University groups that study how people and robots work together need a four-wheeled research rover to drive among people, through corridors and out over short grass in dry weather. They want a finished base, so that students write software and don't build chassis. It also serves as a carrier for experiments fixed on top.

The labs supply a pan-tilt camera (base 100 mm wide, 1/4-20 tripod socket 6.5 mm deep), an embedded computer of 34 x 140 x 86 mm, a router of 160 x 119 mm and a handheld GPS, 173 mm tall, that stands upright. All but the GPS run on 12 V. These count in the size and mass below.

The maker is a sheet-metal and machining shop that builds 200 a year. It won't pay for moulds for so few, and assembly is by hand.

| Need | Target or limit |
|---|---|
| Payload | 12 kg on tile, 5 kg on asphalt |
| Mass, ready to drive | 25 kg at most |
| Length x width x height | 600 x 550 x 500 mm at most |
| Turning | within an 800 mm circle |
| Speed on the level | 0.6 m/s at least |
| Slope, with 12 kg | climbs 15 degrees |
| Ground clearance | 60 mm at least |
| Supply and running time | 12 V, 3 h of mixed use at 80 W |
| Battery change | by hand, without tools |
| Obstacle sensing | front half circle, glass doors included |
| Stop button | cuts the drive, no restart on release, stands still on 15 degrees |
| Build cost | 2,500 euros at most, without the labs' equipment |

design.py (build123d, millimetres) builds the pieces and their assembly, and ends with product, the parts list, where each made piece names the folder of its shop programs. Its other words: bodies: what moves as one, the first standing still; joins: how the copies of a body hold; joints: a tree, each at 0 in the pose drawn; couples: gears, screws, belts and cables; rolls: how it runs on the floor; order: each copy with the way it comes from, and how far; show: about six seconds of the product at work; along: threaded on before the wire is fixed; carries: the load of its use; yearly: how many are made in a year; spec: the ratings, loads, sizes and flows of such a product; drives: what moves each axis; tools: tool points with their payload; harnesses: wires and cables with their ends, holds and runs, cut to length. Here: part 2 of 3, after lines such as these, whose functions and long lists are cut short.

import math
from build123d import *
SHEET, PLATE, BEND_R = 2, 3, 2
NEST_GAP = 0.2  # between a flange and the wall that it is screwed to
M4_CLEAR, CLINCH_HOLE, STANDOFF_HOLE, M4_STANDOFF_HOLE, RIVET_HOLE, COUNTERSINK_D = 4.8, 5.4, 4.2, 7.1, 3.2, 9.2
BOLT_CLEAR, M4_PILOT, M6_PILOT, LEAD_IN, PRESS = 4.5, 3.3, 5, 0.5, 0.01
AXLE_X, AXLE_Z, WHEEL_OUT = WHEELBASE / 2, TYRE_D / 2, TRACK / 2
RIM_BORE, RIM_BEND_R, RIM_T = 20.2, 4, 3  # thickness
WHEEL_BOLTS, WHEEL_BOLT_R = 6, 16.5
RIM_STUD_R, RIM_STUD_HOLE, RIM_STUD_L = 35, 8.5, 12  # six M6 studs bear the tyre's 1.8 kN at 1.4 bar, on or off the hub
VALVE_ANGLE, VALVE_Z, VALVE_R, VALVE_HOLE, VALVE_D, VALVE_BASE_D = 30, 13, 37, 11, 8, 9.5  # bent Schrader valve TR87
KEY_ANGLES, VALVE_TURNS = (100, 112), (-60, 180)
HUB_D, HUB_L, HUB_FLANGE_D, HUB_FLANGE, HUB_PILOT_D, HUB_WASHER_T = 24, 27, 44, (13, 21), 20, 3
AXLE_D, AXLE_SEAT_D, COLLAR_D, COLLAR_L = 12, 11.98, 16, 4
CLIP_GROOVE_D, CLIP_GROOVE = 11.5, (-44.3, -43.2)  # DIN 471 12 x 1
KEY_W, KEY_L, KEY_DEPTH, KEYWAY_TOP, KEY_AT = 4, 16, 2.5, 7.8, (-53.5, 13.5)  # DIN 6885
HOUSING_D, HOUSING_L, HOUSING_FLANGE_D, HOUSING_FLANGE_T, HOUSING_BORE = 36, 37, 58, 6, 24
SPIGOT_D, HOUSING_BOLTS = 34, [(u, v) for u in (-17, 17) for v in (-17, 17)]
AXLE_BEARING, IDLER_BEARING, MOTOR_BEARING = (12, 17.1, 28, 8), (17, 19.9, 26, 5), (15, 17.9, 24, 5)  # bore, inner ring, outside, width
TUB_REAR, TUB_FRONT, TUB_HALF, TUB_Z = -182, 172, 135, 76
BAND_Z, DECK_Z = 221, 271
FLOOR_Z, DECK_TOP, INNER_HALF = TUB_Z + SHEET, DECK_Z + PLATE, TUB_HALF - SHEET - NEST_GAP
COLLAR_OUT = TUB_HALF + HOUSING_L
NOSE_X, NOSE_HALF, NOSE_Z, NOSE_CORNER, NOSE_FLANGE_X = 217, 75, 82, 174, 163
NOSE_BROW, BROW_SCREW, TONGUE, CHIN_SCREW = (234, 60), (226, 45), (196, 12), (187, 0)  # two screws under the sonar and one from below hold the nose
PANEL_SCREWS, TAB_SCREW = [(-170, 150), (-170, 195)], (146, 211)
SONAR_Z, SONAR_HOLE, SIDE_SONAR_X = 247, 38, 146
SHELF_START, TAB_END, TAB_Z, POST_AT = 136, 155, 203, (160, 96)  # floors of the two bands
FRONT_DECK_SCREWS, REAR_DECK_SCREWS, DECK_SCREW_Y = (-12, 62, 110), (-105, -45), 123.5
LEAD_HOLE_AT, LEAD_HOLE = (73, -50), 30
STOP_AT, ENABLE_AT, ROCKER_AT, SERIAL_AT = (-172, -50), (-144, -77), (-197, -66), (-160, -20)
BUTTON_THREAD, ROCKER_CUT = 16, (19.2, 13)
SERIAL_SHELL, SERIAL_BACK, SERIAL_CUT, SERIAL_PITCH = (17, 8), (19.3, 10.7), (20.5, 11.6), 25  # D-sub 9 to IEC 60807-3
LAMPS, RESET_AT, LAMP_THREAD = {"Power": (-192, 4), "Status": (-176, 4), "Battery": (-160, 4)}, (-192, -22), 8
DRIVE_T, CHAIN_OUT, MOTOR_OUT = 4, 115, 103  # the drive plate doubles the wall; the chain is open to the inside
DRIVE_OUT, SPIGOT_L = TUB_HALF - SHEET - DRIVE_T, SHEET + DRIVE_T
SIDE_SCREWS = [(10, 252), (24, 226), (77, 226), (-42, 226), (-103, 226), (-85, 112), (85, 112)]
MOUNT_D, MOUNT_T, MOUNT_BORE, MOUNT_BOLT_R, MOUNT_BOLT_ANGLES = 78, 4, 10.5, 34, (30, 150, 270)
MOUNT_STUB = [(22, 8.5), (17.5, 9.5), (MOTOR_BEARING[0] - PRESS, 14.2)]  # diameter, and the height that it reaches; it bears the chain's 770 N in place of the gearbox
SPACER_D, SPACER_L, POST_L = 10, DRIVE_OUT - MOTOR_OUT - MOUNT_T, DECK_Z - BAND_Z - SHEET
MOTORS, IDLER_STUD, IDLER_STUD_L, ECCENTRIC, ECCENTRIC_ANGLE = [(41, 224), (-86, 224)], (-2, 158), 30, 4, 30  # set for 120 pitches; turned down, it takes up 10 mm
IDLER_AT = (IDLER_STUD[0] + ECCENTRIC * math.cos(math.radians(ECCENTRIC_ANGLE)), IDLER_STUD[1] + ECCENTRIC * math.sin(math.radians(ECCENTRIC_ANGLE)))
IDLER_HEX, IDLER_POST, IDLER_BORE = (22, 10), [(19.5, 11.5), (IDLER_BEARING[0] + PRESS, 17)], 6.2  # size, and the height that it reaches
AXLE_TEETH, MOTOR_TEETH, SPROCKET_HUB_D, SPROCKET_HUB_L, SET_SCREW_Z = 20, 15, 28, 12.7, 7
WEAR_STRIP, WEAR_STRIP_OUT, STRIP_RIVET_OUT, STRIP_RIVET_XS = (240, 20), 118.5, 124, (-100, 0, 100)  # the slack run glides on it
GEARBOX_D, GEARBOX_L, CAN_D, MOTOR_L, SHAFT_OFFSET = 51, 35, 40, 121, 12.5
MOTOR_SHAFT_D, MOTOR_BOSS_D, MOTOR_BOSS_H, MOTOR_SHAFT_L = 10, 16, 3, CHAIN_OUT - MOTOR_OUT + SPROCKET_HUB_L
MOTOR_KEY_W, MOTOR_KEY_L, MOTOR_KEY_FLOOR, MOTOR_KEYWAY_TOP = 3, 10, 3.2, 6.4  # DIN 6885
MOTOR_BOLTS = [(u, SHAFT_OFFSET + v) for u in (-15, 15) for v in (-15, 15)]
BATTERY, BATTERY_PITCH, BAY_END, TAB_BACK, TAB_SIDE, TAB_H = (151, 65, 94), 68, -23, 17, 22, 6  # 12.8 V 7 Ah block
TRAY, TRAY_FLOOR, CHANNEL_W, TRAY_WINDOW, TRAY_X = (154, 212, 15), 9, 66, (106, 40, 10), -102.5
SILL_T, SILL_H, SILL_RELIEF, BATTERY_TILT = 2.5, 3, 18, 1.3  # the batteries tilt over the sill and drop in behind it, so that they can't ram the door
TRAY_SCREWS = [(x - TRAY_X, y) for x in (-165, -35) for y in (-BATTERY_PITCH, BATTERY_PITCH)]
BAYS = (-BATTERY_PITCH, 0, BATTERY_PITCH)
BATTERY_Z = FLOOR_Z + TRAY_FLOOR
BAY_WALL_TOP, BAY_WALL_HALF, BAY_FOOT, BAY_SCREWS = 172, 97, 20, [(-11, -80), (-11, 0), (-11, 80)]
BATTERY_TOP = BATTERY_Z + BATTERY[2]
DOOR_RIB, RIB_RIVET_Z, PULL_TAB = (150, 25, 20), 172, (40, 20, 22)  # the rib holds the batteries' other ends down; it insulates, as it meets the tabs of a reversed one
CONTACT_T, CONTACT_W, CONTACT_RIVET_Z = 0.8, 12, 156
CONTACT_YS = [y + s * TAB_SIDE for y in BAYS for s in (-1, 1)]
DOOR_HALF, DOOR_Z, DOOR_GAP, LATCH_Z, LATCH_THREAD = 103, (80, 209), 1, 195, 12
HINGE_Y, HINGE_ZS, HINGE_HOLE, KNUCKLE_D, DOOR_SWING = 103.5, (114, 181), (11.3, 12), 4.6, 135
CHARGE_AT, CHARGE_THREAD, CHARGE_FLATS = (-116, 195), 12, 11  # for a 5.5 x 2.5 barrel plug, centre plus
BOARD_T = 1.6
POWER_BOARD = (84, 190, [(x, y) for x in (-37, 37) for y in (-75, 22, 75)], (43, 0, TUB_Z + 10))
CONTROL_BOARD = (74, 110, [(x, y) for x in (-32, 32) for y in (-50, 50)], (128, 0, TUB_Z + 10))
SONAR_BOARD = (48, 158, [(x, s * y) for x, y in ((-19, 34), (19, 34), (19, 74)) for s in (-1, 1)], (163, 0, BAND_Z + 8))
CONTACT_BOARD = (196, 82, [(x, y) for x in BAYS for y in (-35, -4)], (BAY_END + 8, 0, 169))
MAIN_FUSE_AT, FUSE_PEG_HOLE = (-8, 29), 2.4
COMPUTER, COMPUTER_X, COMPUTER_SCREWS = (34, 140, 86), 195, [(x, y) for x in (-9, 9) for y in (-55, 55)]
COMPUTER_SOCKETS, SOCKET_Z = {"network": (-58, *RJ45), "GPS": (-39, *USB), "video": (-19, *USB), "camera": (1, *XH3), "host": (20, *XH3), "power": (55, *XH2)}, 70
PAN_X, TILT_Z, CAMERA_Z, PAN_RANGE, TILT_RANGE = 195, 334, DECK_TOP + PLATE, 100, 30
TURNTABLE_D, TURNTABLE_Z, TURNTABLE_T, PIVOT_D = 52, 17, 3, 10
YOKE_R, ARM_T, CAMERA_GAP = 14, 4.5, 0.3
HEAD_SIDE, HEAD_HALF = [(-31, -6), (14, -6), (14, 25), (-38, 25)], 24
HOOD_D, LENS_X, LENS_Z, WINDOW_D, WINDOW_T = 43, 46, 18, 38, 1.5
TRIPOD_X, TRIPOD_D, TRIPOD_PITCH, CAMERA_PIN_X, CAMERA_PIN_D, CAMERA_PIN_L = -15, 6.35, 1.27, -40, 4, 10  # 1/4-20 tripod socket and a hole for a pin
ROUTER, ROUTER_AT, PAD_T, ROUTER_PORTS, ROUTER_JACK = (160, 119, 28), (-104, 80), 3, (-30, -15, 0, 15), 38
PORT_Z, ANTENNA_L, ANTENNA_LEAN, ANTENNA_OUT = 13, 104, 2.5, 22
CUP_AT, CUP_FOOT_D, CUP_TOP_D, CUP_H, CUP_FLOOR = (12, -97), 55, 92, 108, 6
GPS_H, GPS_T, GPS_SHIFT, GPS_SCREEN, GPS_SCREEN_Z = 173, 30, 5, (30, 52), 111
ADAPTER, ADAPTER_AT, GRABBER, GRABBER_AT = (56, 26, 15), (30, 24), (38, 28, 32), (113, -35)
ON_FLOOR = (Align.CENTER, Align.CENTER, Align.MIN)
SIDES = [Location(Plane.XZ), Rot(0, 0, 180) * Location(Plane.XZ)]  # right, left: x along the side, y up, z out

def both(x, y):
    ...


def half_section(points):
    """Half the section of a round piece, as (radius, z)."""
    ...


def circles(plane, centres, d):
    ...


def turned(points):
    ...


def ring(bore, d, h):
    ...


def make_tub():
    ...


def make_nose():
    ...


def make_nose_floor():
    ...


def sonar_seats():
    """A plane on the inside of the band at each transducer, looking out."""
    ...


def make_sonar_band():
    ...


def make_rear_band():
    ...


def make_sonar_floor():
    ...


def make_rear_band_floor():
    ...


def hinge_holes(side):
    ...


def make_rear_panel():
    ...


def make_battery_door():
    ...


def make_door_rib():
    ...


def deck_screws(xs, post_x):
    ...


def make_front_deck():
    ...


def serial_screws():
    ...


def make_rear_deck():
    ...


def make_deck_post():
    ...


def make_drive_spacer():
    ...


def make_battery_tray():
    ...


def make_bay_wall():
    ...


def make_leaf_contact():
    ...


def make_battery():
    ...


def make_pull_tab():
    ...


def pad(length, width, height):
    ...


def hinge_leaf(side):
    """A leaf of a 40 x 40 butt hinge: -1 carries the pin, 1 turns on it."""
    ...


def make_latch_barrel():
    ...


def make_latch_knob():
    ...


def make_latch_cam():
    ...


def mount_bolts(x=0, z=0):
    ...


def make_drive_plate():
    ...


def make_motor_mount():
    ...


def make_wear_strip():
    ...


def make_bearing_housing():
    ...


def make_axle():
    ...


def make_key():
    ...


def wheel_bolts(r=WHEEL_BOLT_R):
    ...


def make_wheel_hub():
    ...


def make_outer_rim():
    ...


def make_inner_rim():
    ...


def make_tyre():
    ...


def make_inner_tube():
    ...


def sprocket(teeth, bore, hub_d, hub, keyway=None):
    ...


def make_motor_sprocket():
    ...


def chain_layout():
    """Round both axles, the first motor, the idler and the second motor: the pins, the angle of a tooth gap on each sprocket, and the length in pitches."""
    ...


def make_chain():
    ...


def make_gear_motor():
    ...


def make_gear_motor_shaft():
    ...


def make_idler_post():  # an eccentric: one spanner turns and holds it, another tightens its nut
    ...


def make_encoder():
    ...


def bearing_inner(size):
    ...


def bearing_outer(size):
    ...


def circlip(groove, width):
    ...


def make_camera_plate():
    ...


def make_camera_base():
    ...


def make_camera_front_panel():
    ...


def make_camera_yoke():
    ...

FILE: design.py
def make_camera_head():
    (_, low), (front, _), (_, high), (back, _) = HEAD_SIDE
    neck = HEAD_HALF - ARM_T - CAMERA_GAP
    with BuildPart() as head:
        with BuildSketch(Plane.YZ.offset(front)) as waist:
            with Locations((0, (low + high) / 2)):
                RectangleRounded(2 * HEAD_HALF, high - low, 2.5)
        with BuildSketch(Plane.YZ.offset(LENS_X)):
            with Locations((0, LENS_Z)):
                RectangleRounded(HOOD_D, HOOD_D, HOOD_D / 2 - 0.5)
        loft(ruled=True)  # the hood flares from the square body to the round lens
        extrude(waist.sketch, back - front)
        with BuildSketch(Plane.XZ):  # the back leans
            Polygon(HEAD_SIDE[0], HEAD_SIDE[3], (back, low), align=None)
        extrude(amount=HEAD_HALF, both=True, mode=Mode.SUBTRACT)
        with BuildSketch(Plane.XZ.offset(neck), Plane.XZ.offset(-HEAD_HALF)):  # the yoke's arms are let into its sides
            Circle(YOKE_R + CAMERA_GAP)
            for s in (-1, 1):
                Rectangle(2 * (YOKE_R + CAMERA_GAP), 2 * YOKE_R, rotation=s * TILT_RANGE, align=(Align.CENTER, Align.MAX))
        extrude(amount=HEAD_HALF - neck, mode=Mode.SUBTRACT)
        extrude(circles(Plane.XZ, [(0, 0)], 2 * YOKE_R + 3), neck, both=True)
        extrude(circles(Plane.XZ, [(0, 0)], PIVOT_D + 0.1), HEAD_HALF, both=True, mode=Mode.SUBTRACT)
        extrude(circles(Plane.YZ.offset(LENS_X), [(0, LENS_Z)], WINDOW_D), -2 * WINDOW_T, mode=Mode.SUBTRACT)
    return head.part


def make_lens_window():
    return turned([(0, 0), (WINDOW_D / 2, 0), (WINDOW_D / 2, 2 * WINDOW_T), (WINDOW_D / 2 - 2, 2 * WINDOW_T), (WINDOW_D / 2 - 6, WINDOW_T), (0, WINDOW_T)])


# ---------------------------------------------------------------- electrics and deck equipment

def bare_board(board):
    with BuildPart() as laminate:
        with BuildSketch():
            Rectangle(*board[:2])
            with Locations(*board[2]):
                Circle(3.2 / 2, mode=Mode.SUBTRACT)
        extrude(amount=BOARD_T)
    return laminate.part


def make_power_board():
    return bare_board(POWER_BOARD)


def make_controller_board():
    return bare_board(CONTROL_BOARD)


def make_sonar_board():
    return bare_board(SONAR_BOARD)


def contact_rivets():
    return [(y, CONTACT_RIVET_Z - CONTACT_BOARD[3][2]) for y in CONTACT_YS]


def make_contact_board():
    with BuildPart() as laminate:
        add(bare_board((*CONTACT_BOARD[:2], CONTACT_BOARD[2] + contact_rivets())))
        with Locations(MAIN_FUSE_AT):
            Hole(FUSE_PEG_HOLE / 2)
    return laminate.part


def make_transducer():
    nose = SONAR_HOLE / 2 - 0.3
    with BuildPart() as can:
        revolve(half_section([(0, -7), (18, -7), (18, -2.5), (21.5, -2.5), (21.5, 0), (nose, 0), (nose, 1.8), (nose - 0.7, 2.5), (0, 2.5)]), Axis.Z)
        with BuildSketch(Plane.XY.offset(2.5)):  # perforated cover
            for k in (1, 2, 3):
                with PolarLocations(5 * k, 6 * k):
                    Circle(0.9)
        extrude(amount=-0.4, mode=Mode.SUBTRACT)
        with Locations((-3, 0, -8), (3, 0, -8)):
            Box(2.8, 0.5, 2)
    return can.part


def make_computer():
    with BuildPart() as case:
        Box(*COMPUTER, align=ON_FLOOR)
        with Locations((COMPUTER[0] / 2, 0)):
            with GridLocations(0, 10, 1, 13):  # cooling fins
                Box(8, 6, COMPUTER[2], align=ON_FLOOR, mode=Mode.SUBTRACT)
        extrude(circles(Plane.XY, COMPUTER_SCREWS, 4), 10, mode=Mode.SUBTRACT)
        with BuildSketch(Plane.YZ.offset(-COMPUTER[0] / 2)):
            for y, _, size in COMPUTER_SOCKETS.values():
                with Locations((y, SOCKET_Z)):
                    Rectangle(*size)
        extrude(amount=13, mode=Mode.SUBTRACT)
    return case.part


def make_button_body():
    r = BUTTON_THREAD / 2
    with BuildPart() as body:
        revolve(half_section([(0, -22), (r - 1, -22), (r - 1, -15), (r, -15), (r, 0), (r + 2, 0), (r + 1, 2), (6.05, 2), (6.05, -2), (6.85, -2), (6.85, -3), (0, -3)]), Axis.Z)
        with Locations((0, -4, -24), (0, 4, -24)):
            Box(2.8, 0.5, 4)
    return body.part


def button_cap(height):
    return turned([(0, -3), (6.8, -3), (6.8, -2), (6, -2), (6, height - 1), (5, height), (0, height)])


def make_panel_lamp():
    r = LAMP_THREAD / 2
    with BuildPart() as lamp:
        revolve(half_section([(0, -14), (r, -14), (r, 0), (r + 1, 0), (r + 0.5, 1), (r - 1.5, 1), (r - 2, 1.5), (0, 1.5)]), Axis.Z)
        with Locations((0, -2, -16), (0, 2, -16)):
            Box(2, 0.5, 4)
    return lamp.part


def make_rocker_housing():
    with BuildPart() as housing:
        Box(24, 17, 2, align=ON_FLOOR)
        chamfer(housing.edges().group_by(Axis.Z)[-1], 0.8)
        with BuildSketch(Plane.XZ):  # body, with a catch at each end
            half = [(9.5, 0), (9.5, -PLATE), (10, -PLATE - 0.1), (9.5, -8), (9.5, -12.5)]
            Polygon(*[(-x, z) for x, z in half], *half[::-1], align=None)
        extrude(amount=6.4, both=True)
        with Locations((-8.2, 0, -5), (8.2, 0, -5)):
            Box(1.2, 13, 10, mode=Mode.SUBTRACT)
        Box(14.2, 10.2, 4, mode=Mode.SUBTRACT)
        with Locations((0, -3.5, -15.5), (0, 3.5, -15.5)):
            Box(4.8, 0.8, 6)
    return housing.part


def make_rocker():
    with BuildPart() as rocker:
        with BuildSketch(Plane.XZ):
            Polygon((-7, -2), (7, -2), (7, 6), (0, 3.2), (-7, 2.6), align=None)
        extrude(amount=5, both=True)
    return rocker.part


def d_shell(plane, grow, size=SERIAL_SHELL):
    """Outline of a nine-pin D-sub shell."""
    with BuildSketch(plane) as shell:
        Trapezoid(size[0] + 2 * grow, size[1] + 2 * grow, 80)
        fillet(shell.vertices(), 2 + grow)
    return shell.sketch


def make_serial_socket():
    with BuildPart() as socket:
        with BuildSketch():
            RectangleRounded(31, 12.5, 1.5)
            with GridLocations(SERIAL_PITCH, 0, 2, 1):
                Circle(1.6, mode=Mode.SUBTRACT)
        extrude(amount=1)
        extrude(d_shell(Plane.XY, 0), 7)
        extrude(d_shell(Plane.XY, 0, SERIAL_BACK), -7)
    return socket.part


def make_jack_post():
    with BuildPart() as post:
        with BuildSketch():
            RegularPolygon(2.5, 6, major_radius=False, rotation=30)
        extrude(amount=5)
        extrude(circles(Plane.XY, [(0, 0)], 3), -8)
        with Locations((0, 0, 5)):
            Hole(1.4, 4)
    return post.part


def make_gender_changer():
    with BuildPart() as changer:
        extrude(d_shell(Plane.XY.offset(1.5), 0.6), 21)
        with BuildSketch(Plane.XY.offset(7.5)):
            RectangleRounded(31, 13, 2)
        extrude(amount=9)
        extrude(d_shell(Plane.XY, -PRESS), 7, mode=Mode.SUBTRACT)
        extrude(d_shell(Plane.XY.offset(17), 0), 7, mode=Mode.SUBTRACT)
    return changer.part


def make_charge_socket():
    with BuildPart() as socket:
        revolve(half_section([(0, -14), (CHARGE_THREAD / 2, -14), (CHARGE_THREAD / 2, 0), (6.9, 0), (6.9, 1.5), (6.4, 2), (3.15, 2), (3.15, -8), (0, -8)]), Axis.Z)
        with Locations(*both(0, CHARGE_FLATS / 2 + 1)):
            Box(CHARGE_THREAD, 2, 14, align=(Align.CENTER, Align.CENTER, Align.MAX), mode=Mode.SUBTRACT)
    return socket.part


def make_charge_contacts():
    with BuildPart() as metal:
        extrude(circles(Plane.XY.offset(-8), [(0, 0)], 2.45), 9)
        fillet(metal.edges().group_by(Axis.Z)[-1], 0.7)
        with BuildSketch(Plane.XZ.offset(-4), Plane.XZ, Plane.XZ.offset(4)):  # solder tags
            with Locations((0, -16.25)):
                Rectangle(2.2, 4.5)
            with Locations((0, -16.9)):
                Circle(0.6, mode=Mode.SUBTRACT)
        extrude(amount=0.2, both=True)
    return metal.part


def make_router():
    length, width, height = ROUTER
    with BuildPart() as case:
        with BuildSketch():
            RectangleRounded(length - 4, width - 4, 10)
        extrude(amount=height - 6)
        fillet(case.edges().group_by(Axis.Z)[0], 4)
        with BuildSketch(Plane.XZ.offset(width / 2)):
            with Locations((sum(ROUTER_PORTS) / 4, PORT_Z)):
                Rectangle(62, 15)
            with Locations((ROUTER_PORTS[0] - 22, PORT_Z)):
                Rectangle(12, 10)
            with Locations((ROUTER_JACK, PORT_Z)):
                Circle(3)
        extrude(amount=-17, mode=Mode.SUBTRACT)
    return case.part


def make_router_lid():
    with BuildPart() as lid:
        with BuildSketch():
            RectangleRounded(*ROUTER[:2], 12)
        extrude(amount=6)
        fillet(lid.edges().group_by(Axis.Z)[-1], 4)
    return lid.part


def make_router_sockets():
    with BuildPart() as block:
        with BuildSketch():
            with Locations((sum(ROUTER_PORTS) / 4, 0)):
                Rectangle(62, 15)
        extrude(amount=-15)
        with Locations(*[(x, 0) for x in ROUTER_PORTS]):  # RJ45
            Box(12, 7, 26, mode=Mode.SUBTRACT)
            with Locations((0, -4.5)):
                Box(5, 2.5, 26, mode=Mode.SUBTRACT)
    return block.part


def make_antenna():
    with BuildPart() as antenna:
        extrude(circles(Plane.YZ, [(0, 0)], 9), -ANTENNA_OUT)
        with Locations(Pos(-ANTENNA_OUT, 0, 0) * Rot(0, -ANTENNA_LEAN, 0)):
            add(turned([(0, -7), (4, -7), (5.8, -5), (5.8, 12), (2.8, 42), (2.1, ANTENNA_L - 1), (1.2, ANTENNA_L), (0, ANTENNA_L)]))
    return antenna.part


def make_cup():
    foot, top = CUP_FOOT_D / 2, CUP_TOP_D / 2
    return turned([(0, 0), (foot - 1, 0), (foot, 1), (top - 4.6, CUP_H - 18), (top - 3.6, CUP_H - 17), (top - 1.6, CUP_H - 5), (top, CUP_H - 4), (top, CUP_H - 1), (top - 1, CUP_H),
                   (top - 3.8, CUP_H), (foot - 1.4, CUP_FLOOR), (0, CUP_FLOOR)])


def gps_bezel(plane):
    with BuildSketch(plane) as bezel:
        with BuildLine():
            Polyline((-20, 140), (-20, 78), (20, 78), (20, 140))
            ThreePointArc((20, 140), (0, 148), (-20, 140))
        make_face()
        fillet(bezel.vertices(), 5)
    return bezel.sketch


def make_gps_receiver():
    half = [(16, 0), (26, 90), (25, 142), (17, GPS_H)]
    with BuildPart() as case:
        with BuildSketch(Plane.XZ) as front:
            Polygon(*half, *[(-x, z) for x, z in half[::-1]], align=None)
            fillet(front.vertices().filter_by_position(Axis.Y, 1, GPS_H + 1), 16)
        extrude(amount=GPS_T / 2, both=True)
        fillet([e for e in case.edges() if abs(e.center().Y) > GPS_T / 2 - 0.1 and e.center().Z > 1], 4)
        extrude(gps_bezel(Plane.XZ.offset(GPS_T / 2)), -1, mode=Mode.SUBTRACT)
        with Locations((26, 3, 116)):  # side keys
            Box(6, 10, 20)
    return case.part


def make_gps_bezel():
    with BuildPart() as bezel:
        extrude(gps_bezel(Plane.XY), 1.6)
        with Locations((0, GPS_SCREEN_Z)):
            Box(*GPS_SCREEN, 4, mode=Mode.SUBTRACT)
    return bezel.part


def adapter(size):
    with BuildPart() as case:
        Box(*size, align=ON_FLOOR)
        fillet(case.edges().filter_by(Axis.Z), 5)
        fillet(case.edges().group_by(Axis.Z)[-1], 3)
    return case.part


def grommet(hole, bore, panel, flange_d, flange_t):
    return turned([(bore / 2, flange_t), (flange_d / 2 - 0.8, flange_t), (flange_d / 2, 0), (hole / 2, 0), (hole / 2, -panel), (flange_d / 2, -panel),
                   (flange_d / 2 - 0.8, -panel - flange_t), (bore / 2, -panel - flange_t)])


def make_tie_mount():
    with BuildPart() as mount:
        Box(19, 19, 1.5, align=ON_FLOOR)
        Box(9, 5, 4.5, align=ON_FLOOR)
        with Locations((0, 0, 1.5)):
            Box(5, 5, 1.8, align=ON_FLOOR, mode=Mode.SUBTRACT)
    return mount.part


# ---------------------------------------------------------------- fasteners

def screw(d, length, head, key):
    """head: its outline as (radius, z), from the bearing face up; key: the socket across flats."""
    with BuildPart() as bolt:
        revolve(half_section([(0, -length), (0.39 * d, -length), (d / 2, 0.12 * d - length), (d / 2, 0), *head, (0, head[-1][1] if head else 0)]), Axis.Z)
        with BuildSketch(Plane.XY.offset(head[-1][1] if head else 0)):
            RegularPolygon(key / 2, 6, major_radius=False)
        extrude(amount=-0.35 * d, mode=Mode.SUBTRACT)
    return bolt.part


def button_screw(d, length):
    r, h, key = {3: (2.85, 1.65, 2), 4: (3.8, 2.2, 2.5), 6: (5.25, 3.3, 4)}[d]
    return screw(d, length, [(r, 0), (r, 0.15 * h), (0.88 * r, 0.48 * h), (0.68 * r, 0.8 * h), (0.47 * r, h)], key)


def cap_screw(length):
    return screw(4, length, [(3.5, 0), (3.5, 3.6), (3.15, 4)], 3)


def make_countersunk_screw():
    with BuildPart() as bolt:
        revolve(half_section([(0, -12), (1.6, -12), (2, -11.6), (2, -2.48), (4.48, 0), (0, 0)]), Axis.Z)
        with BuildSketch():
            RegularPolygon(1.25, 6, major_radius=False)
        extrude(amount=-1.8, mode=Mode.SUBTRACT)
    return bolt.part


def make_flange_nut():
    with BuildPart() as nut:
        with BuildSketch():
            RegularPolygon(5, 6, major_radius=False)
        extrude(amount=6)
        revolve(half_section([(0, 0), (7.1, 0), (7.1, 1.1), (5, 2), (0, 2)]), Axis.Z)
        Hole(3)
    return nut.part


def panel_nut(d, flats, h, panel):
    with BuildPart() as nut:
        with BuildSketch(Plane.XY.offset(-panel)):
            RegularPolygon(flats / 2, 6, major_radius=False, rotation=30)
            Circle(d / 2, mode=Mode.SUBTRACT)
        extrude(amount=-h)
    return nut.part


def make_clinch_nut():
    return turned([(2, -0.9), (CLINCH_HOLE / 2, -0.9), (CLINCH_HOLE / 2, 0), (3.95, 0), (3.95, 2), (2, 2)])


def rivet(grip):
    return turned([(0, 1.6), (1.5, 1.2), (2.6, 0), (1.5, 0), (1.5, -grip), (2.6, -grip), (1.5, -grip - 1.2), (0, -grip - 1.6)])


def make_camera_pin():
    with BuildPart() as pin:
        Cylinder(CAMERA_PIN_D / 2, CAMERA_PIN_L, align=ON_FLOOR)
        chamfer(pin.edges().filter_by(GeomType.CIRCLE), 0.4)
    return pin.part


# ---------------------------------------------------------------- places

FLIP, HALF_TURN = Rot(180, 0, 0), Rot(0, 0, 180)
up = lambda z: Pos(0, 0, z)
PHASES = chain_layout()[1]
AXLE_ANGLES = [p + round((a - p) * AXLE_TEETH / 360) * 360 / AXLE_TEETH for p, a in zip(PHASES, KEY_ANGLES)]
CORNERS = {"right front": (0, 1), "right rear": (0, 0), "left front": (1, 0), "left rear": (1, 1)}  # side, and which end of it
HOUSINGS = [SIDES[s] * Pos((-AXLE_X, AXLE_X)[e], AXLE_Z, TUB_HALF) for s, e in CORNERS.values()]
AXLES = [h * up(HOUSING_L) * Rot(0, 0, AXLE_ANGLES[e]) for h, (s, e) in zip(HOUSINGS, CORNERS.values())]
WHEELS = [a * up(WHEEL_OUT - COLLAR_OUT) * Rot(0, 0, VALVE_TURNS[e]) for a, (s, e) in zip(AXLES, CORNERS.values())]
AXLE_SPROCKETS = [a * up(CHAIN_OUT - COLLAR_OUT) for a in AXLES]
AXLE_BEARINGS = [h * up(z) for h in HOUSINGS for z in (-SPIGOT_L, HOUSING_L - AXLE_BEARING[3])]
MOTOR_FACES = [SIDES[s] * Pos(*MOTORS[1 - e], MOTOR_OUT) for s, e in CORNERS.values()]
MOTOR_SHAFTS = [m * Rot(0, 0, PHASES[4 - 2 * e]) for m, (s, e) in zip(MOTOR_FACES, CORNERS.values())]
MOTOR_SPROCKETS = [m * up(CHAIN_OUT - MOTOR_OUT) for m in MOTOR_SHAFTS]
IDLERS = [s * Pos(*IDLER_AT, DRIVE_OUT) * Rot(0, 0, ECCENTRIC_ANGLE) * FLIP for s in SIDES]
MOTOR_BACKS = [m * Pos(0, SHAFT_OFFSET, -MOTOR_L) * FLIP for m in MOTOR_FACES]
SONARS = [Location(seat) for seat in sonar_seats()]
through_walls = lambda holes: [SIDES[s] * Pos((x, -x)[s], z, TUB_HALF) for s in (0, 1) for x, z in holes]
WALL_SCREWS = {"Panel": through_walls(PANEL_SCREWS), "Band": through_walls([TAB_SCREW]) + through_walls([(-TAB_SCREW[0], TAB_SCREW[1])])}
BEHIND_FLANGE = up(-2 * SHEET - NEST_GAP) * FLIP
CONTACT_FACE = Pos(CONTACT_BOARD[3]) * Location(Plane.YZ)
BOARD_SEATS = [[Pos(b[3]) * Pos(h) for h in b[2]] for b in (POWER_BOARD, CONTROL_BOARD, SONAR_BOARD)] + [[CONTACT_FACE * Pos(h) for h in CONTACT_BOARD[2]]]
REAR_FACE = Location(Plane.YZ.offset(TUB_REAR))
outside_rear = lambda y, z: REAR_FACE * Pos(y, z) * Rot(0, 180, 0)
LATCH, CHARGE = outside_rear(0, LATCH_Z), outside_rear(*CHARGE_AT)
on_deck = lambda at: Pos(*at, DECK_TOP)
CAMERA, HEAD = Pos(PAN_X, 0, CAMERA_Z), Pos(PAN_X, 0, TILT_Z)
LENS = HEAD * up(LENS_Z) * Location(Plane.YZ)
VIDEO = Pos(*GRABBER_AT, CAMERA_Z)
RADIO = on_deck(ROUTER_AT) * up(PAD_T)
GPS = on_deck(CUP_AT) * Pos(GPS_SHIFT, 0, CUP_FLOOR)
GPS_FACE = GPS * SIDES[0] * up(GPS_T / 2 - 1)
PC = Pos(COMPUTER_X, 0, NOSE_Z + SHEET)
TIE_MOUNTS = [Pos(x, y, DECK_Z) * FLIP for x, y in ((-120, -45), (-42, -45))]  # under the rear deck, then on the contact board
TIE_MOUNTS += [CONTACT_FACE * Pos(y, 5, BOARD_T) * Rot(0, 0, 90) for y in (34, -34)]

if __name__ == "__main__":
    m3, m4, end_screw, clinch, flange_nut = button_screw(3, 6), button_screw(4, 10), button_screw(6, 12), make_clinch_nut(), make_flange_nut()
    short_cap, long_cap, countersunk, set_screw = cap_screw(12), cap_screw(16), make_countersunk_screw(), screw(4, 5, [], 2)
    end_washer, tall_standoff, standoff = ring(6.4, 17, HUB_WASHER_T), ring(3, STANDOFF_HOLE, 10), ring(3, STANDOFF_HOLE, 8)
    idler_stud = turned([(0, 0), (3, 0), (3, IDLER_STUD_L - 0.6), (2.4, IDLER_STUD_L), (0, IDLER_STUD_L)])
    rim_stud = turned([(0, 0), (3.75, 0), (3.75, 1), (3, 1), (3, RIM_STUD_L - 0.6), (2.4, RIM_STUD_L), (0, RIM_STUD_L)])
    housing, axle, key, axle_clip = make_bearing_housing(), make_axle(), make_key(), circlip(CLIP_GROOVE_D, 1.8)
    inners, outers = [{size: make(size) for size in (AXLE_BEARING, IDLER_BEARING, MOTOR_BEARING)} for make in (bearing_inner, bearing_outer)]
    hub, outer_rim, inner_rim, tyre, tube = make_wheel_hub(), make_outer_rim(), make_inner_rim(), make_tyre(), make_inner_tube()
    axle_sprocket = sprocket(AXLE_TEETH, AXLE_D, SPROCKET_HUB_D, (0, SPROCKET_HUB_L), (KEYWAY_TOP, KEY_W))
    motor_sprocket, idler_sprocket = make_motor_sprocket(), sprocket(MOTOR_TEETH, IDLER_BEARING[2] - PRESS, 30, (-IDLER_BEARING[3] / 2, IDLER_BEARING[3] / 2))
    drive_plate, spacer, post, idler_post, chain, strip = make_drive_plate(), make_drive_spacer(), make_deck_post(), make_idler_post(), make_chain(), make_wear_strip()
    motor, motor_shaft, encoder, mount, motor_key = make_gear_motor(), make_gear_motor_shaft(), make_encoder(), make_motor_mount(), pad(MOTOR_KEY_W, MOTOR_KEY_W, MOTOR_KEY_L)
    battery, pull_tab, leaf, fixed_leaf, moving_leaf = make_battery(), make_pull_tab(), make_leaf_contact(), hinge_leaf(-1), hinge_leaf(1)
    contact_rivet, hinge_rivet, sheet_rivet = rivet(BOARD_T + CONTACT_T), rivet(3), rivet(2 * SHEET)
    transducer, lamp, lamp_nut, jack_post, post_nut = make_transducer(), make_panel_lamp(), panel_nut(LAMP_THREAD, 10, 2, PLATE), make_jack_post(), panel_nut(3, 5.5, 2.4, PLATE)
    button, button_nut, tape, tie_mount = make_button_body(), panel_nut(BUTTON_THREAD, 18, 3, PLATE), pad(25, 70, PAD_T), make_tie_mount()
    assembly = Compound(children=[
        Location() * make_tub(),  # Tub-1
        Location() * make_nose(),  # Nose-1
        up(NOSE_Z) * make_nose_floor(),  # Nose floor-1
        Location() * make_sonar_band(),  # Sonar band-1
        Location() * make_sonar_floor(),  # Sonar floor-1
        HALF_TURN * make_rear_band(),  # Rear band-1
        HALF_TURN * make_rear_band_floor(),  # Rear band floor-1
        Location() * make_rear_panel(),  # Rear panel-1
        up(DECK_Z) * make_front_deck(),  # Front deck-1
        up(DECK_Z) * make_rear_deck(),  # Rear deck-1
        *[Pos(x, y, BAND_Z + SHEET) * post for s in (1, -1) for x, y in both(s * POST_AT[0], POST_AT[1])],  # Deck post
        *[Pos(x, y, BAND_Z) * FLIP * m4 for s in (1, -1) for x, y in both(s * POST_AT[0], POST_AT[1])],  # Post screw
        *[on_deck(p) * m4 for p in deck_screws(FRONT_DECK_SCREWS, POST_AT[0]) + deck_screws(REAR_DECK_SCREWS, -POST_AT[0])],  # Deck screw
        *[Pos(*p, DECK_Z - SHEET) * FLIP * clinch for x in FRONT_DECK_SCREWS + REAR_DECK_SCREWS for p in both(x, DECK_SCREW_Y)],  # Deck nut
        *[Pos(*p, BAND_Z - NEST_GAP - SHEET) * FLIP * m4 for p in both(*BROW_SCREW)],  # Nose screw
        *[Pos(*p, BAND_Z + SHEET) * clinch for p in both(*BROW_SCREW)],  # Nose nut
        Pos(*CHIN_SCREW, NOSE_Z + SHEET) * FLIP * ring(4, M4_STANDOFF_HOLE, NOSE_Z - TUB_Z),  # Chin standoff-1
        Pos(*CHIN_SCREW, TUB_Z) * FLIP * button_screw(4, 6),  # Chin screw-1
        *[p * m4 for p in WALL_SCREWS["Panel"]],  # Panel screw
        *[p * BEHIND_FLANGE * clinch for p in WALL_SCREWS["Panel"]],  # Panel nut
        *[p * m4 for p in WALL_SCREWS["Band"]],  # Band screw
        *[p * BEHIND_FLANGE * clinch for p in WALL_SCREWS["Band"]],  # Band nut
        *[h * housing for h in HOUSINGS],  # Bearing housing
        *[h * Pos(u, v, HOUSING_FLANGE_T) * long_cap for h in HOUSINGS for u, v in HOUSING_BOLTS],  # Housing screw
        *[h * Pos(u, v, -SPIGOT_L) * FLIP * clinch for h in HOUSINGS for u, v in HOUSING_BOLTS],  # Housing nut
        *[b * inners[AXLE_BEARING] for b in AXLE_BEARINGS],  # Axle bearing inner ring
        *[b * outers[AXLE_BEARING] for b in AXLE_BEARINGS],  # Axle bearing outer ring
        *[a * axle for a in AXLES],  # Axle
        *[a * up(CLIP_GROOVE[0] + 0.1) * axle_clip for a in AXLES],  # Axle circlip
        *[a * Pos(AXLE_D / 2 - KEY_DEPTH, 0, z) * Rot(0, 90, 0) * key for a in AXLES for z in KEY_AT],  # Parallel key
        *[a * up(COLLAR_L) * hub for a in AXLES],  # Wheel hub
        *[w * outer_rim for w in WHEELS],  # Outer rim
        *[w * FLIP * inner_rim for w in WHEELS],  # Inner rim
        *[w * tyre for w in WHEELS],  # Tyre
        *[w * Rot(0, 0, VALVE_ANGLE) * tube for w in WHEELS],  # Inner tube
        *[w * Pos(b) * FLIP * rim_stud for w in WHEELS for b in wheel_bolts(RIM_STUD_R)],  # Rim stud
        *[w * Pos(*b, -RIM_T) * FLIP * flange_nut for w in WHEELS for b in wheel_bolts(RIM_STUD_R)],  # Rim nut
        *[w * Pos(*b, RIM_T) * short_cap for w in WHEELS for b in wheel_bolts()],  # Wheel screw
        *[a * up(COLLAR_L + HUB_L) * end_washer for a in AXLES],  # Hub washer
        *[a * up(COLLAR_L + HUB_L + HUB_WASHER_T) * end_screw for a in AXLES],  # Hub screw
        *[s * axle_sprocket for s in AXLE_SPROCKETS],  # Axle sprocket
        *[s * motor_sprocket for s in MOTOR_SPROCKETS],  # Motor sprocket
        *[s * Pos(AXLE_D / 2 - KEY_DEPTH + KEY_W + 5, 0, SET_SCREW_Z) * Rot(0, 90, 0) * set_screw for s in AXLE_SPROCKETS],  # Set screw
        *[s * Pos(MOTOR_KEY_FLOOR + MOTOR_KEY_W + 5, 0, SET_SCREW_Z) * Rot(0, 90, 0) * set_screw for s in MOTOR_SPROCKETS],  # Set screw
        *[s * up(DRIVE_OUT) * drive_plate for s in SIDES],  # Drive plate
        *[s * Pos(*p, TUB_HALF) * m4 for s in SIDES for p in SIDE_SCREWS],  # Side screw
        *[s * Pos(*p, DRIVE_OUT) * FLIP * clinch for s in SIDES for p in SIDE_SCREWS],  # Side nut
        *[m * Pos(*p, MOUNT_T) * spacer for m in MOTOR_FACES for p in mount_bolts()],  # Drive spacer
        *[m * Pos(*p, MOUNT_T + SPACER_L + DRIVE_T - 0.12) * countersunk for m in MOTOR_FACES for p in mount_bolts()],  # Spacer screw
        *[m * mount for m in MOTOR_FACES],  # Motor mount
        *[m * Pos(p) * FLIP * short_cap for m in MOTOR_FACES for p in mount_bolts()],  # Mount screw
        *[m * motor for m in MOTOR_FACES],  # Gear motor
        *[m * motor_shaft for m in MOTOR_SHAFTS],  # Gear motor shaft
        *[m * encoder for m in MOTOR_BACKS[::2]],  # Encoder
        *[m * Pos(*b, MOUNT_T) * m4 for m in MOTOR_FACES for b in MOTOR_BOLTS],  # Motor screw
        *[m * Pos(MOTOR_KEY_FLOOR + MOTOR_KEY_W / 2, 0, MOTOR_SHAFT_L - MOTOR_KEY_L) * motor_key for m in MOTOR_SHAFTS],  # Motor key
        *[m * up(MOUNT_STUB[1][1]) * inners[MOTOR_BEARING] for m in MOTOR_FACES],  # Motor bearing inner ring
        *[m * up(MOUNT_STUB[1][1]) * outers[MOTOR_BEARING] for m in MOTOR_FACES],  # Motor bearing outer ring
        *[s * up(CHAIN_OUT) * chain for s in SIDES],  # Chain
        *[Rot(0, 0, a) * Pos(0, -WEAR_STRIP_OUT, FLOOR_Z) * strip for a in (0, 180)],  # Wear strip
        *[Pos(x, s * STRIP_RIVET_OUT, FLOOR_Z + SHEET) * sheet_rivet for s in (-1, 1) for x in STRIP_RIVET_XS],  # Strip rivet
        *[s * Pos(*IDLER_STUD, DRIVE_OUT + DRIVE_T) * FLIP * idler_stud for s in SIDES],  # Idler stud

        *[i * idler_post for i in IDLERS],  # Idler post
        *[i * up(IDLER_POST[0][1]) * inners[IDLER_BEARING] for i in IDLERS],  # Idler bearing inner ring
        *[i * up(IDLER_POST[0][1]) * outers[IDLER_BEARING] for i in IDLERS],  # Idler bearing outer ring
        *[s * Pos(*IDLER_AT, CHAIN_OUT) * Rot(0, 0, PHASES[3]) * idler_sprocket for s in SIDES],  # Idler sprocket
        *[i * Pos(-ECCENTRIC, 0, IDLER_POST[1][1]) * flange_nut for i in IDLERS],  # Tension nut
        Pos(TRAY_X, 0, FLOOR_Z) * make_battery_tray(),  # Battery tray-1
        *[Pos(TRAY_X + x, y, TUB_Z) * FLIP * m4 for x, y in TRAY_SCREWS],  # Tray screw
        Location() * make_bay_wall(),  # Bay wall-1
        *[Pos(*p, TUB_Z) * FLIP * m4 for p in BAY_SCREWS],  # Bay screw
        *[Pos(*p, FLOOR_Z + SHEET) * clinch for p in BAY_SCREWS],  # Bay nut
        *[Pos(BAY_END, y, BATTERY_Z) * battery for y in BAYS],  # Battery
        *[Pos(BAY_END - BATTERY[0], y, BATTERY_TOP) * pull_tab for y in BAYS],  # Pull tab
        *[Pos(CONTACT_BOARD[3][0], y, CONTACT_RIVET_Z) * leaf for y in CONTACT_YS],  # Leaf contact
        *[CONTACT_FACE * Pos(*p, BOARD_T) * contact_rivet for p in contact_rivets()],  # Contact rivet
        REAR_FACE * make_battery_door(),  # Battery door-1
        Location() * make_door_rib(),  # Door rib-1
        *[outside_rear(y, RIB_RIVET_Z) * sheet_rivet for y in BAYS],  # Rib rivet
        REAR_FACE * Pos(0, 140, SHEET) * pad(160, 30, BAY_END - BATTERY[0] - TUB_REAR - SHEET),  # Door pad-1
        *[outside_rear(HINGE_Y, z) * fixed_leaf for z in HINGE_ZS],  # Hinge fixed leaf
        *[outside_rear(HINGE_Y, z) * moving_leaf for z in HINGE_ZS],  # Hinge moving leaf
        *[outside_rear(y, z) * up(1) * hinge_rivet for y, z in hinge_holes(1) + hinge_holes(-1)],  # Hinge rivet
        LATCH * make_latch_barrel(),  # Latch barrel-1
        LATCH * make_latch_knob(),  # Latch knob-1
        LATCH * make_latch_cam(),  # Latch cam-1
        LATCH * up(-8.1) * FLIP * m3,  # Latch screw-1
        LATCH * panel_nut(LATCH_THREAD, 14, 2.5, SHEET),  # Latch nut-1
        CHARGE * make_charge_socket(),  # Charge socket-1
        CHARGE * make_charge_contacts(),  # Charge contacts-1
        CHARGE * panel_nut(CHARGE_THREAD + 0.04, 14, 4.3, SHEET),  # Charge socket nut-1
        Pos(POWER_BOARD[3]) * make_power_board(),  # Power board-1
        Pos(CONTROL_BOARD[3]) * make_controller_board(),  # Controller board-1
        Pos(SONAR_BOARD[3]) * make_sonar_board(),  # Sonar board-1
        CONTACT_FACE * make_contact_board(),  # Contact board-1
        *[p * up(-10) * tall_standoff for seats in BOARD_SEATS[:2] for p in seats],  # Floor standoff
        *[p * up(-8) * standoff for seats in BOARD_SEATS[2:] for p in seats],  # Board standoff
        *[p * up(BOARD_T) * m3 for seats in BOARD_SEATS for p in seats],  # Board screw
        *[s * transducer for s in SONARS],  # Sonar transducer
        PC * make_computer(),  # Computer-1
        *[Pos(COMPUTER_X + x, y, NOSE_Z) * FLIP * m4 for x, y in COMPUTER_SCREWS],  # Computer screw
        on_deck(STOP_AT) * button,  # Stop button-1
        on_deck(STOP_AT) * button_cap(15),  # Stop button cap-1
        on_deck(STOP_AT) * button_nut,  # Stop button nut-1
        on_deck(ENABLE_AT) * button,  # Enable button-1
        on_deck(ENABLE_AT) * button_cap(3),  # Enable button cap-1
        on_deck(ENABLE_AT) * button_nut,  # Enable button nut-1
        on_deck(ROCKER_AT) * make_rocker_housing(),  # Main switch-1
        on_deck(ROCKER_AT) * make_rocker(),  # Main switch rocker-1
        on_deck(SERIAL_AT) * make_serial_socket(),  # Serial socket-1
        *[on_deck(p) * up(1) * jack_post for p in serial_screws()],  # Jack post
        *[on_deck(p) * post_nut for p in serial_screws()],  # Jack post nut
        *[on_deck(p) * lamp for p in LAMPS.values()],  # Panel lamp
        *[on_deck(p) * lamp_nut for p in LAMPS.values()],  # Panel lamp nut
        on_deck(RESET_AT) * lamp,  # Reset button-1
        on_deck(RESET_AT) * lamp_nut,  # Reset button nut-1
        on_deck(SERIAL_AT) * make_gender_changer(),  # Gender changer-1
        *[p * tie_mount for p in TIE_MOUNTS],  # Tie mount
        on_deck(LEAD_HOLE_AT) * grommet(LEAD_HOLE, 24, PLATE, 37, 2.2),  # Deck grommet-1
        CAMERA * up(-PLATE) * make_camera_plate(),  # Camera plate-1
        CAMERA * make_camera_base(),  # Camera base-1
        CAMERA * make_camera_front_panel(),  # Camera front panel-1
        CAMERA * Pos(CAMERA_PIN_X, 0, -2 * PLATE) * make_camera_pin(),  # Camera pin-1
        CAMERA * Pos(TRIPOD_X, 0, -2 * PLATE) * FLIP * ring(6.4, 12, 1.6),  # Camera washer-1
        CAMERA * Pos(TRIPOD_X, 0, -2 * PLATE - 1.6) * FLIP * screw(TRIPOD_D, 12.7, [(4.75, 0), (4.75, 5.9), (4.3, 6.35)], 4.76),  # Camera screw-1
        CAMERA * up(TURNTABLE_Z) * make_camera_yoke(),  # Camera yoke-1
        HEAD * make_camera_head(),  # Camera head-1
        LENS * up(LENS_X - 2 * WINDOW_T) * make_lens_window(),  # Lens window-1
        VIDEO * adapter(GRABBER),  # Video adapter-1
        *[RADIO * Pos(x, -5, -PAD_T) * tape for x in (-35, 35)],  # Router tape
        RADIO * make_router(),  # Router-1
        RADIO * up(ROUTER[2] - 6) * make_router_lid(),  # Router lid-1
        RADIO * SIDES[0] * Pos(0, PORT_Z, ROUTER[1] / 2 - 2) * make_router_sockets(),  # Router sockets-1
        RADIO * Pos(2 - ROUTER[0] / 2, 17 - ROUTER[1] / 2, PORT_Z) * make_antenna(),  # Antenna-1
        on_deck(ADAPTER_AT) * adapter(ADAPTER),  # Serial adapter-1
        on_deck(CUP_AT) * make_cup(),  # Cup-1
        GPS * make_gps_receiver(),  # GPS receiver-1
        GPS_FACE * make_gps_bezel(),  # GPS bezel-1
        GPS_FACE * Pos(0, GPS_SCREEN_Z) * pad(*GPS_SCREEN, 1),  # GPS screen-1
    ])


# ---------------------------------------------------------------- product

def some(name, first, last=None):
    return [f"{name}-{k}" for k in range(first, (last or first) + 1)]


def lot(name, k, size):
    """The k-th set of so many copies."""
    return some(name, (k - 1) * size + 1, k * size)


def made(names, material, finish, **more):
    return {name: {"folder": name.lower().replace(" ", "_"), "material": material, "finish": finish, **more} for name in names.split(", ")}


def bought(names, what, finish=None, material=None, grams=None, **more):
    entry = {"bought": what, "finish": finish, "material": material, "grams": grams, **more}
    return {name: {word: value for word, value in entry.items() if value is not None} for name in names.split(", ")}


def tapped(d, centres, start, end, pitch=None, male=False):
    return [{"male": male, "d": d, "pitch": pitch or {3: 0.5, 4: 0.7, 6: 1}[d], "from": [x, y, start], "to": [x, y, end]} for x, y in centres]


def put(copies, way=None, travel=30, **more):
    return {"put": [copies] if isinstance(copies, str) else copies, **({"from": list(way), "travel": travel} if way else {}), **more}


def group(name, *steps):
    return {"group": name, "steps": list(steps)}


def from_both_sides(name, first, each, sign=1):
    """The right copies from the right and the left ones from the left; with sign -1, from inside."""
    return [put(some(name, first + s * each, first + (s + 1) * each - 1), OUT[s] * sign, 15) for s in (0, 1)]


UP, DOWN, AHEAD, BEHIND = Vector(0, 0, 1), Vector(0, 0, -1), Vector(1, 0, 0), Vector(-1, 0, 0)
OUT = [Vector(0, -1, 0), Vector(0, 1, 0)]
NUMBERED = list(enumerate(CORNERS, 1))
bearing = lambda name, k: [f"{name} bearing inner ring-{k}", f"{name} bearing outer ring-{k}"]


def axle_steps(k):
    out, keyway = OUT[k > 2], Plane(AXLES[k - 1]).x_dir
    # No press goes through the balls: the outboard bearing goes on by its inner ring and in by its outer; the inboard one by both at once, with the axle's end backed
    return [group(f"axle {k}", put(f"Axle-{k}"), put(bearing("Axle", 2 * k), -out, 70)),
            group(f"axle unit {k}", put(f"Bearing housing-{k}"), put(f"@axle {k}", out, 90), put(bearing("Axle", 2 * k - 1), -out, 45),
                  put(f"Axle circlip-{k}", -out, 45), put(lot("Parallel key", k, 2), keyway)),
            put(f"@axle unit {k}", out, 50), put(lot("Housing screw", k, 4), out), put(f"Axle sprocket-{k}", path=[out * -22, UP * 20, (BEHIND, AHEAD)[k % 2] * 90]),
            put(f"Set screw-{k}", keyway, 15)]


def motor_steps(k):
    out, keyway = OUT[k > 2], Plane(MOTOR_SHAFTS[k - 1]).x_dir
    return [group(f"pinion {k}", put(f"Motor sprocket-{k}"), put(bearing("Motor", k), -out)),
            group(f"motor {k}", put([f"Gear motor-{k}", f"Gear motor shaft-{k}"] + [f"Encoder-{(k + 1) // 2}"] * (k % 2)), put(f"Motor mount-{k}", out),
                  put(lot("Motor screw", k, 4), out), put(f"Motor key-{k}", keyway), put(f"@pinion {k}", out), put(f"Set screw-{k + 4}", keyway, 10)),
            put(f"@motor {k}", -out), put(lot("Mount screw", k, 3), -out, 15)]


def drive_steps(n):
    out, sides = OUT[n - 1], len(SIDE_SCREWS)
    return [group(f"idler {n}", put(f"Idler sprocket-{n}"), put(bearing("Idler", n), out), put(f"Idler post-{n}", out)),
            group(f"drive {n}", put(f"Drive plate-{n}"), put(lot("Housing nut", n, 8) + lot("Side nut", n, sides), -out), put(f"Idler stud-{n}", out, 35),
                  put(lot("Drive spacer", n, 6), -out), put(lot("Spacer screw", n, 6), out), put(f"@idler {n}", -out), put(f"Tension nut-{n}", -out),
                  *motor_steps(2 * n - 1), *motor_steps(2 * n)),
            put(f"@drive {n}", path=[out * -17, UP * 200]), put(lot("Side screw", n, sides), out), *axle_steps(2 * n - 1), *axle_steps(2 * n),
            put(f"Chain-{n}", in_place="threaded")]  # laid on from inside and closed by its connecting link, which is drawn like the others


def battery_steps(k):
    tilt = {"at": [BAY_END, BAYS[k - 1], BATTERY_TOP], "axis": [0, 1, 0], "angle": BATTERY_TILT}
    return [group(f"battery {k}", put(f"Battery-{k}"), put(f"Pull tab-{k}", UP)), put(f"@battery {k}", BEHIND.rotate(Axis.Y, BATTERY_TILT), 170, turn=tilt)]


def wheel_steps(k):
    out = OUT[k > 2]
    return [group(f"wheel {k}", put(f"Outer rim-{k}"), put(lot("Rim stud", k, WHEEL_BOLTS), -out), put([f"Tyre-{k}", f"Inner tube-{k}"], -out, 90), put(f"Inner rim-{k}", -out, 50),
                  put(lot("Rim nut", k, WHEEL_BOLTS), -out), put(f"Wheel hub-{k}", -out), put(lot("Wheel screw", k, WHEEL_BOLTS), out)),
            put(f"@wheel {k}", out, 60), put(f"Hub washer-{k}", out), put(f"Hub screw-{k}", out)]


SHEET_ALLOY, BAR_ALLOY, ACETAL = "aluminium 5052-H32", "aluminium 6061-T6", "acetal (POM)"
BLUE, RED, BLACK, YELLOW, GREY = "#27447c paint", "#8a302c paint", "#26272c paint", "#d9a72e paint", "#a9adbb plastic"
MOTOR = "brushed gear motor 51 mm, 12 V 4 A, spur gearbox 64:1, 81 rpm, 3.4 N m, keyed 10 mm shaft, suppressed; front ones with 100-line encoder"
TYRE = "pneumatic turf tyre 9x3.50-4 with inner tube, 220 x 88, 100 kg"
CAMERA_UNIT = "pan-tilt-zoom video camera with its own geared motors, 12 V 6 W, RS-232 control, 1/4-20 socket"
LAMP_UNIT, RESET_UNIT, POST_UNIT = "panel LED indicator 8 mm, 2 V 10 mA", "flush panel push button 8 mm, momentary, 0.5 A", "D-sub jack post M3 x 8 with its nut"
LATCH_UNIT, CHARGE_UNIT = "quarter-turn wing latch M12, grip 2, with stops and detents", "DC barrel socket, panel 5.5 x 2.5, M12, 24 V 5 A"
STOP_UNIT, ENABLE_UNIT = "panel push button 16 mm, latching, normally closed, raised, 3 A", "white nylon push button switch for a 16 mm hole, momentary, 1 A"
ROCKER_UNIT = "rectangular rocker switch 24 x 17, cut-out 19.2 x 13, 1-pole, 10 A"
ROUTER_UNIT, GPS_UNIT = "wireless router 2.4 GHz, 12 V 5 W, with whip antenna", "handheld GPS receiver, with its own cells and a serial lead"
MIDDLE = [(0, 0)]
set_screw_hole = lambda inner, outer: [{"male": False, "d": 4, "pitch": 0.7, "from": [outer, 0, SET_SCREW_Z], "to": [inner, 0, SET_SCREW_Z]}]

PIECES = {
    **made("Tub, Nose, Nose floor, Rear band, Rear band floor, Rear panel, Battery door, Bay wall", SHEET_ALLOY, BLUE),
    **made("Door rib", "ABS", "black plastic"),
    **made("Sonar band, Sonar floor", SHEET_ALLOY, RED),
    **made("Front deck, Rear deck", SHEET_ALLOY, BLACK),
    **made("Drive plate, Camera plate", SHEET_ALLOY, "aluminium"),
    **made("Outer rim, Inner rim", SHEET_ALLOY, YELLOW),
    **made("Bearing housing, Wheel hub, Deck post, Drive spacer, Motor mount, Idler post", BAR_ALLOY, "aluminium"),
    **made("Axle", "stainless steel 303", "stainless steel"),
    **made("Battery tray, Wear strip", ACETAL, "white plastic"),
    **made("Leaf contact", "phosphor bronze", "tin", flexible=True),
    **made("Power board, Controller board, Sonar board, Contact board", "FR4", "green plastic"),
    **bought("Post screw, Deck screw, Nose screw, Panel screw, Band screw, Side screw, Motor screw, Tray screw, Bay screw, Computer screw",
             "ISO7380 M4x10 with thread lock", "blackened steel"),
    **bought("Mount screw, Wheel screw", "ISO4762 M4x12 with thread lock", "blackened steel"), **bought("Housing screw", "ISO4762 M4x16 with thread lock", "blackened steel"),
    **bought("Spacer screw", "ISO10642 M4x12 with thread lock"), **bought("Chin screw", "ISO7380 M4x6 with thread lock", "blackened steel"),
    **bought("Board screw, Latch screw", "ISO7380 M3x6"), **bought("Hub screw", "ISO7380 M6x12 with thread lock", "zinc steel"), **bought("Set screw", "ISO4026 M4x5 with thread lock"),
    **bought("Camera screw", "socket cap screw 1/4-20 x 1/2 with nylon patch", "blackened steel", "steel", 5, threads=tapped(TRIPOD_D, MIDDLE, 0, -12.7, TRIPOD_PITCH, True)),
    **bought("Deck nut, Nose nut, Panel nut, Band nut, Housing nut, Side nut, Bay nut", "CLINCH M4"), **bought("Idler stud", f"STUD M6x{IDLER_STUD_L}"),
    **bought("Floor standoff", "STANDOFF M3x10"), **bought("Board standoff", "STANDOFF M3x8"), **bought("Chin standoff", "STANDOFF M4x6"),
    **bought("Rim stud", "weld stud M6 x 12, ISO 13918 PT, aluminium AlMg3", "aluminium", SHEET_ALLOY, 0.9, threads=tapped(6, MIDDLE, 2, RIM_STUD_L, male=True)),
    **bought("Rim nut, Tension nut", "serrated flange nut M6, class 8, zinc plated, DIN 6923", "zinc steel", "steel, class 8", 3.8, threads=tapped(6, MIDDLE, 0, 6)),
    **bought("Camera washer", "ISO7089 M6"), **bought("Hub washer", "heavy washer DIN 7349 M6, 17 x 3", "zinc steel", "steel", 4.6), **bought("Camera pin", "ISO2338 4x10"),
    **bought("Hinge rivet", "RIVET 3x3", "aluminium", "aluminium"), **bought("Strip rivet, Rib rivet", "RIVET 3x4", "aluminium", "aluminium"),
    **bought("Contact rivet", "RIVET 3x2.4", "copper", "copper"),
    **bought("Axle bearing inner ring, Axle bearing outer ring", "BEARING 6001"), **bought("Idler bearing inner ring, Idler bearing outer ring", "BEARING 6803"),
    **bought("Motor bearing inner ring, Motor bearing outer ring", "BEARING 6802"),
    **bought("Axle circlip", "shaft circlip DIN 471 12 x 1, groove 11.5 x 1.1", "blackened steel", "spring steel", 0.5, flexible=True),
    **bought("Motor key", "parallel key DIN6885 B 3 x 3 x 10, steel C45", "steel", "steel C45", 0.7),
    **bought("Parallel key", "parallel key DIN6885 A 4 x 4 x 16, steel C45", "steel", "steel C45", 1.9),
    **bought("Tyre", TYRE, "black rubber", "rubber", 740), **bought("Inner tube", TYRE, "black rubber", "butyl rubber", 130, flexible=True),
    **bought("Axle sprocket", "sprocket 05B-1, 20 teeth, bore 12, keyway 4", "steel", "steel C45", 82, threads=set_screw_hole(KEYWAY_TOP, SPROCKET_HUB_D / 2)),
    **bought("Motor sprocket", "sprocket 05B-1, 15 teeth, finish-bored to order: bore 10, keyway 3, bearing seat 24", "steel", "steel C45", 47,
             threads=set_screw_hole(MOTOR_KEYWAY_TOP, MOTOR_BEARING[2] / 2)),
    **bought("Idler sprocket", "idler sprocket 05B-1, 15 teeth, bore 26", "steel", "steel C45", 17),
    **bought("Chain", "roller chain 05B-1, simplex, 120 pitches", "grey steel", "steel", 173),
    **bought("Gear motor", MOTOR, "zinc steel", "steel", 580, threads=tapped(4, MOTOR_BOLTS, 0, -9)), **bought("Gear motor shaft", MOTOR, "steel", "steel", 27),
    **bought("Encoder", MOTOR, "black plastic", "PC", 14),
    **bought("Pull tab", "self-adhesive webbing pull tab 20 x 62", "black fabric", "fabric", 0.6),
    **bought("Battery", "lithium iron phosphate battery 12.8 V 7 Ah, 151 x 65 x 94, 4.8 mm tabs, 10 A, allowed in parallel", "dark grey plastic", "ABS", 950),
    **bought("Door pad", "self-adhesive foam pad 160 x 30 x 8, drawn squeezed", "black rubber", "foam", 4),
    **bought("Hinge fixed leaf, Hinge moving leaf", "butt hinge 40 x 40 x 1, stainless, 2 rivets a leaf", "stainless steel", "stainless steel 304", 8),
    **bought("Latch barrel", LATCH_UNIT, "chrome", "zinc", 6, threads=tapped(LATCH_THREAD, MIDDLE, 0, -6, 1, True)), **bought("Latch cam", LATCH_UNIT, "zinc steel", "steel", 4),
    **bought("Latch knob", LATCH_UNIT, "chrome", "zinc", 8, threads=tapped(3, MIDDLE, -6.1, 0)),
    **bought("Latch nut", LATCH_UNIT, "zinc steel", "steel", 1, threads=tapped(LATCH_THREAD, MIDDLE, -SHEET, -SHEET - 2.5, 1)),
    **bought("Charge socket", CHARGE_UNIT, "black plastic", "PA6", 2, threads=tapped(CHARGE_THREAD, MIDDLE, 0, -14, 1, True)),
    **bought("Charge contacts", CHARGE_UNIT, "nickel", "brass", 0.55),
    **bought("Charge socket nut", CHARGE_UNIT, "nickel", "brass", 2, threads=tapped(CHARGE_THREAD, MIDDLE, -SHEET, -SHEET - 4.3, 1)),
    **bought("Sonar transducer", "electrostatic ultrasonic transducer 50 kHz, 43 mm", "#b99a62 paint", "steel", 8),
    **bought("Computer", "fanless embedded computer 12 V 8 W, Ethernet, USB, RS-232", "black paint", "aluminium", 380, threads=tapped(4, COMPUTER_SCREWS, 0, 10)),
    **bought("Stop button", STOP_UNIT, "stainless steel", "stainless steel 304", 14, threads=tapped(BUTTON_THREAD, MIDDLE, 0, -15, 1, True)),
    **bought("Stop button cap", STOP_UNIT, "#c0281e plastic", "PA6", 2),
    **bought("Stop button nut", STOP_UNIT, "nickel", "brass", 2, threads=tapped(BUTTON_THREAD, MIDDLE, -PLATE, -PLATE - 3, 1)),
    **bought("Enable button", ENABLE_UNIT, "white plastic", "PA6", 6, threads=tapped(BUTTON_THREAD, MIDDLE, 0, -15, 1, True)),
    **bought("Enable button cap", ENABLE_UNIT, "white plastic", "PA6", 1),
    **bought("Enable button nut", ENABLE_UNIT, "nickel", "brass", 2, threads=tapped(BUTTON_THREAD, MIDDLE, -PLATE, -PLATE - 3, 1)),
    **bought("Main switch", ROCKER_UNIT, "light grey plastic", "PA66", 3), **bought("Main switch rocker", ROCKER_UNIT, "light grey plastic", "PA66", 1),
    **bought("Serial socket", "D-sub 9 panel socket, solder cups", "nickel", "steel", 6), **bought("Gender changer", "D-sub 9 slim gender changer", "nickel", "steel", 10),
    **bought("Tie mount", "self-adhesive cable tie mount 19 x 19", "white plastic", "PA66", 0.7),
    **bought("Deck grommet", "rubber grommet for a 30 mm hole, 30 x 24, 3 mm panel", "black rubber", "rubber", 4.5, flexible=True),
    **bought("Jack post", POST_UNIT, "nickel", "brass", 1.1, threads=tapped(3, MIDDLE, 0, -8, male=True)),
    **bought("Jack post nut", POST_UNIT, "nickel", "brass", 0.4, threads=tapped(3, MIDDLE, -PLATE, -PLATE - 2.4)),
    **bought("Panel lamp", LAMP_UNIT, "black plastic", "PA6", 1.2, threads=tapped(LAMP_THREAD, MIDDLE, 0, -14, 0.75, True)),
    **bought("Panel lamp nut", LAMP_UNIT, "nickel", "brass", 0.6, threads=tapped(LAMP_THREAD, MIDDLE, -PLATE, -PLATE - 2, 0.75)),
    **bought("Reset button", RESET_UNIT, "black plastic", "PA6", 1.2, threads=tapped(LAMP_THREAD, MIDDLE, 0, -14, 0.75, True)),
    **bought("Reset button nut", RESET_UNIT, "nickel", "brass", 0.6, threads=tapped(LAMP_THREAD, MIDDLE, -PLATE, -PLATE - 2, 0.75)),
    **bought("Camera base", CAMERA_UNIT, GREY, "ABS", 190, threads=tapped(TRIPOD_D, [(TRIPOD_X, 0)], 0, 6.5, TRIPOD_PITCH)),
    **bought("Camera yoke", CAMERA_UNIT, GREY, "ABS", 55), **bought("Camera head", CAMERA_UNIT, GREY, "ABS", 125),
    **bought("Camera front panel, Lens window", CAMERA_UNIT, "#181c24 plastic", "PC", 2.5),
    **bought("Video adapter", "USB video adapter 5 V 1 W, with its leads", "nickel", "aluminium", 40),
    **bought("Router tape", "self-adhesive hook-and-loop tape 25 x 70", "black fabric", "fabric", 1.5),
    **bought("Router", ROUTER_UNIT, "#3a4058 plastic", "ABS", 215), **bought("Router lid", ROUTER_UNIT, "#e4e6f0 plastic", "ABS", 55),
    **bought("Router sockets", ROUTER_UNIT, "#d9cf6a plastic", "PBT", 12), **bought("Antenna", ROUTER_UNIT, "black plastic", "ABS", 9),
    **bought("Serial adapter", "USB to serial adapter 5 V 0.3 W, with its leads", "light grey plastic", "ABS", 25),
    **bought("Cup", "foam cup 12 oz", "white plastic", "expanded polystyrene", 3),
    **bought("GPS receiver", GPS_UNIT, "#24242c plastic", "ABS", 205), **bought("GPS bezel", GPS_UNIT, "#cfcf9c plastic", "ABS", 2),
    **bought("GPS screen", GPS_UNIT, "#75849a plastic", "PC", 2),
}

BODIES = {
    "frame": ["Tub-1"],
    **{f"{name} wheel": [f"Axle-{k}", *lot("Parallel key", k, 2), *lot("Axle bearing inner ring", k, 2), *lot("Wheel screw", k, WHEEL_BOLTS),
                         *lot("Rim stud", k, WHEEL_BOLTS), *lot("Rim nut", k, WHEEL_BOLTS),
                         *[f"{piece}-{k}" for piece in ("Axle circlip", "Wheel hub", "Outer rim", "Inner rim", "Tyre", "Inner tube", "Hub washer", "Hub screw", "Axle sprocket", "Set screw")]]
       for k, name in NUMBERED},
    **{f"{name} motor": [f"Gear motor shaft-{k}", f"Motor sprocket-{k}", f"Motor key-{k}", f"Motor bearing outer ring-{k}", f"Set screw-{k + 4}"] for k, name in NUMBERED},
    **{f"{side} idler": [f"Idler sprocket-{n}", f"Idler bearing outer ring-{n}"] for n, side in ((1, "right"), (2, "left"))},
    "door": ["Battery door-1", "Door pad-1", "Door rib-1", *some("Rib rivet", 1, 3), *some("Hinge moving leaf", 1, 2), *some("Hinge rivet", 5, 8), "Latch barrel-1", "Latch nut-1"],
    "latch": ["Latch knob-1", "Latch cam-1", "Latch screw-1"],
    "yoke": ["Camera yoke-1"],
    "head": ["Camera head-1", "Lens window-1"],
}
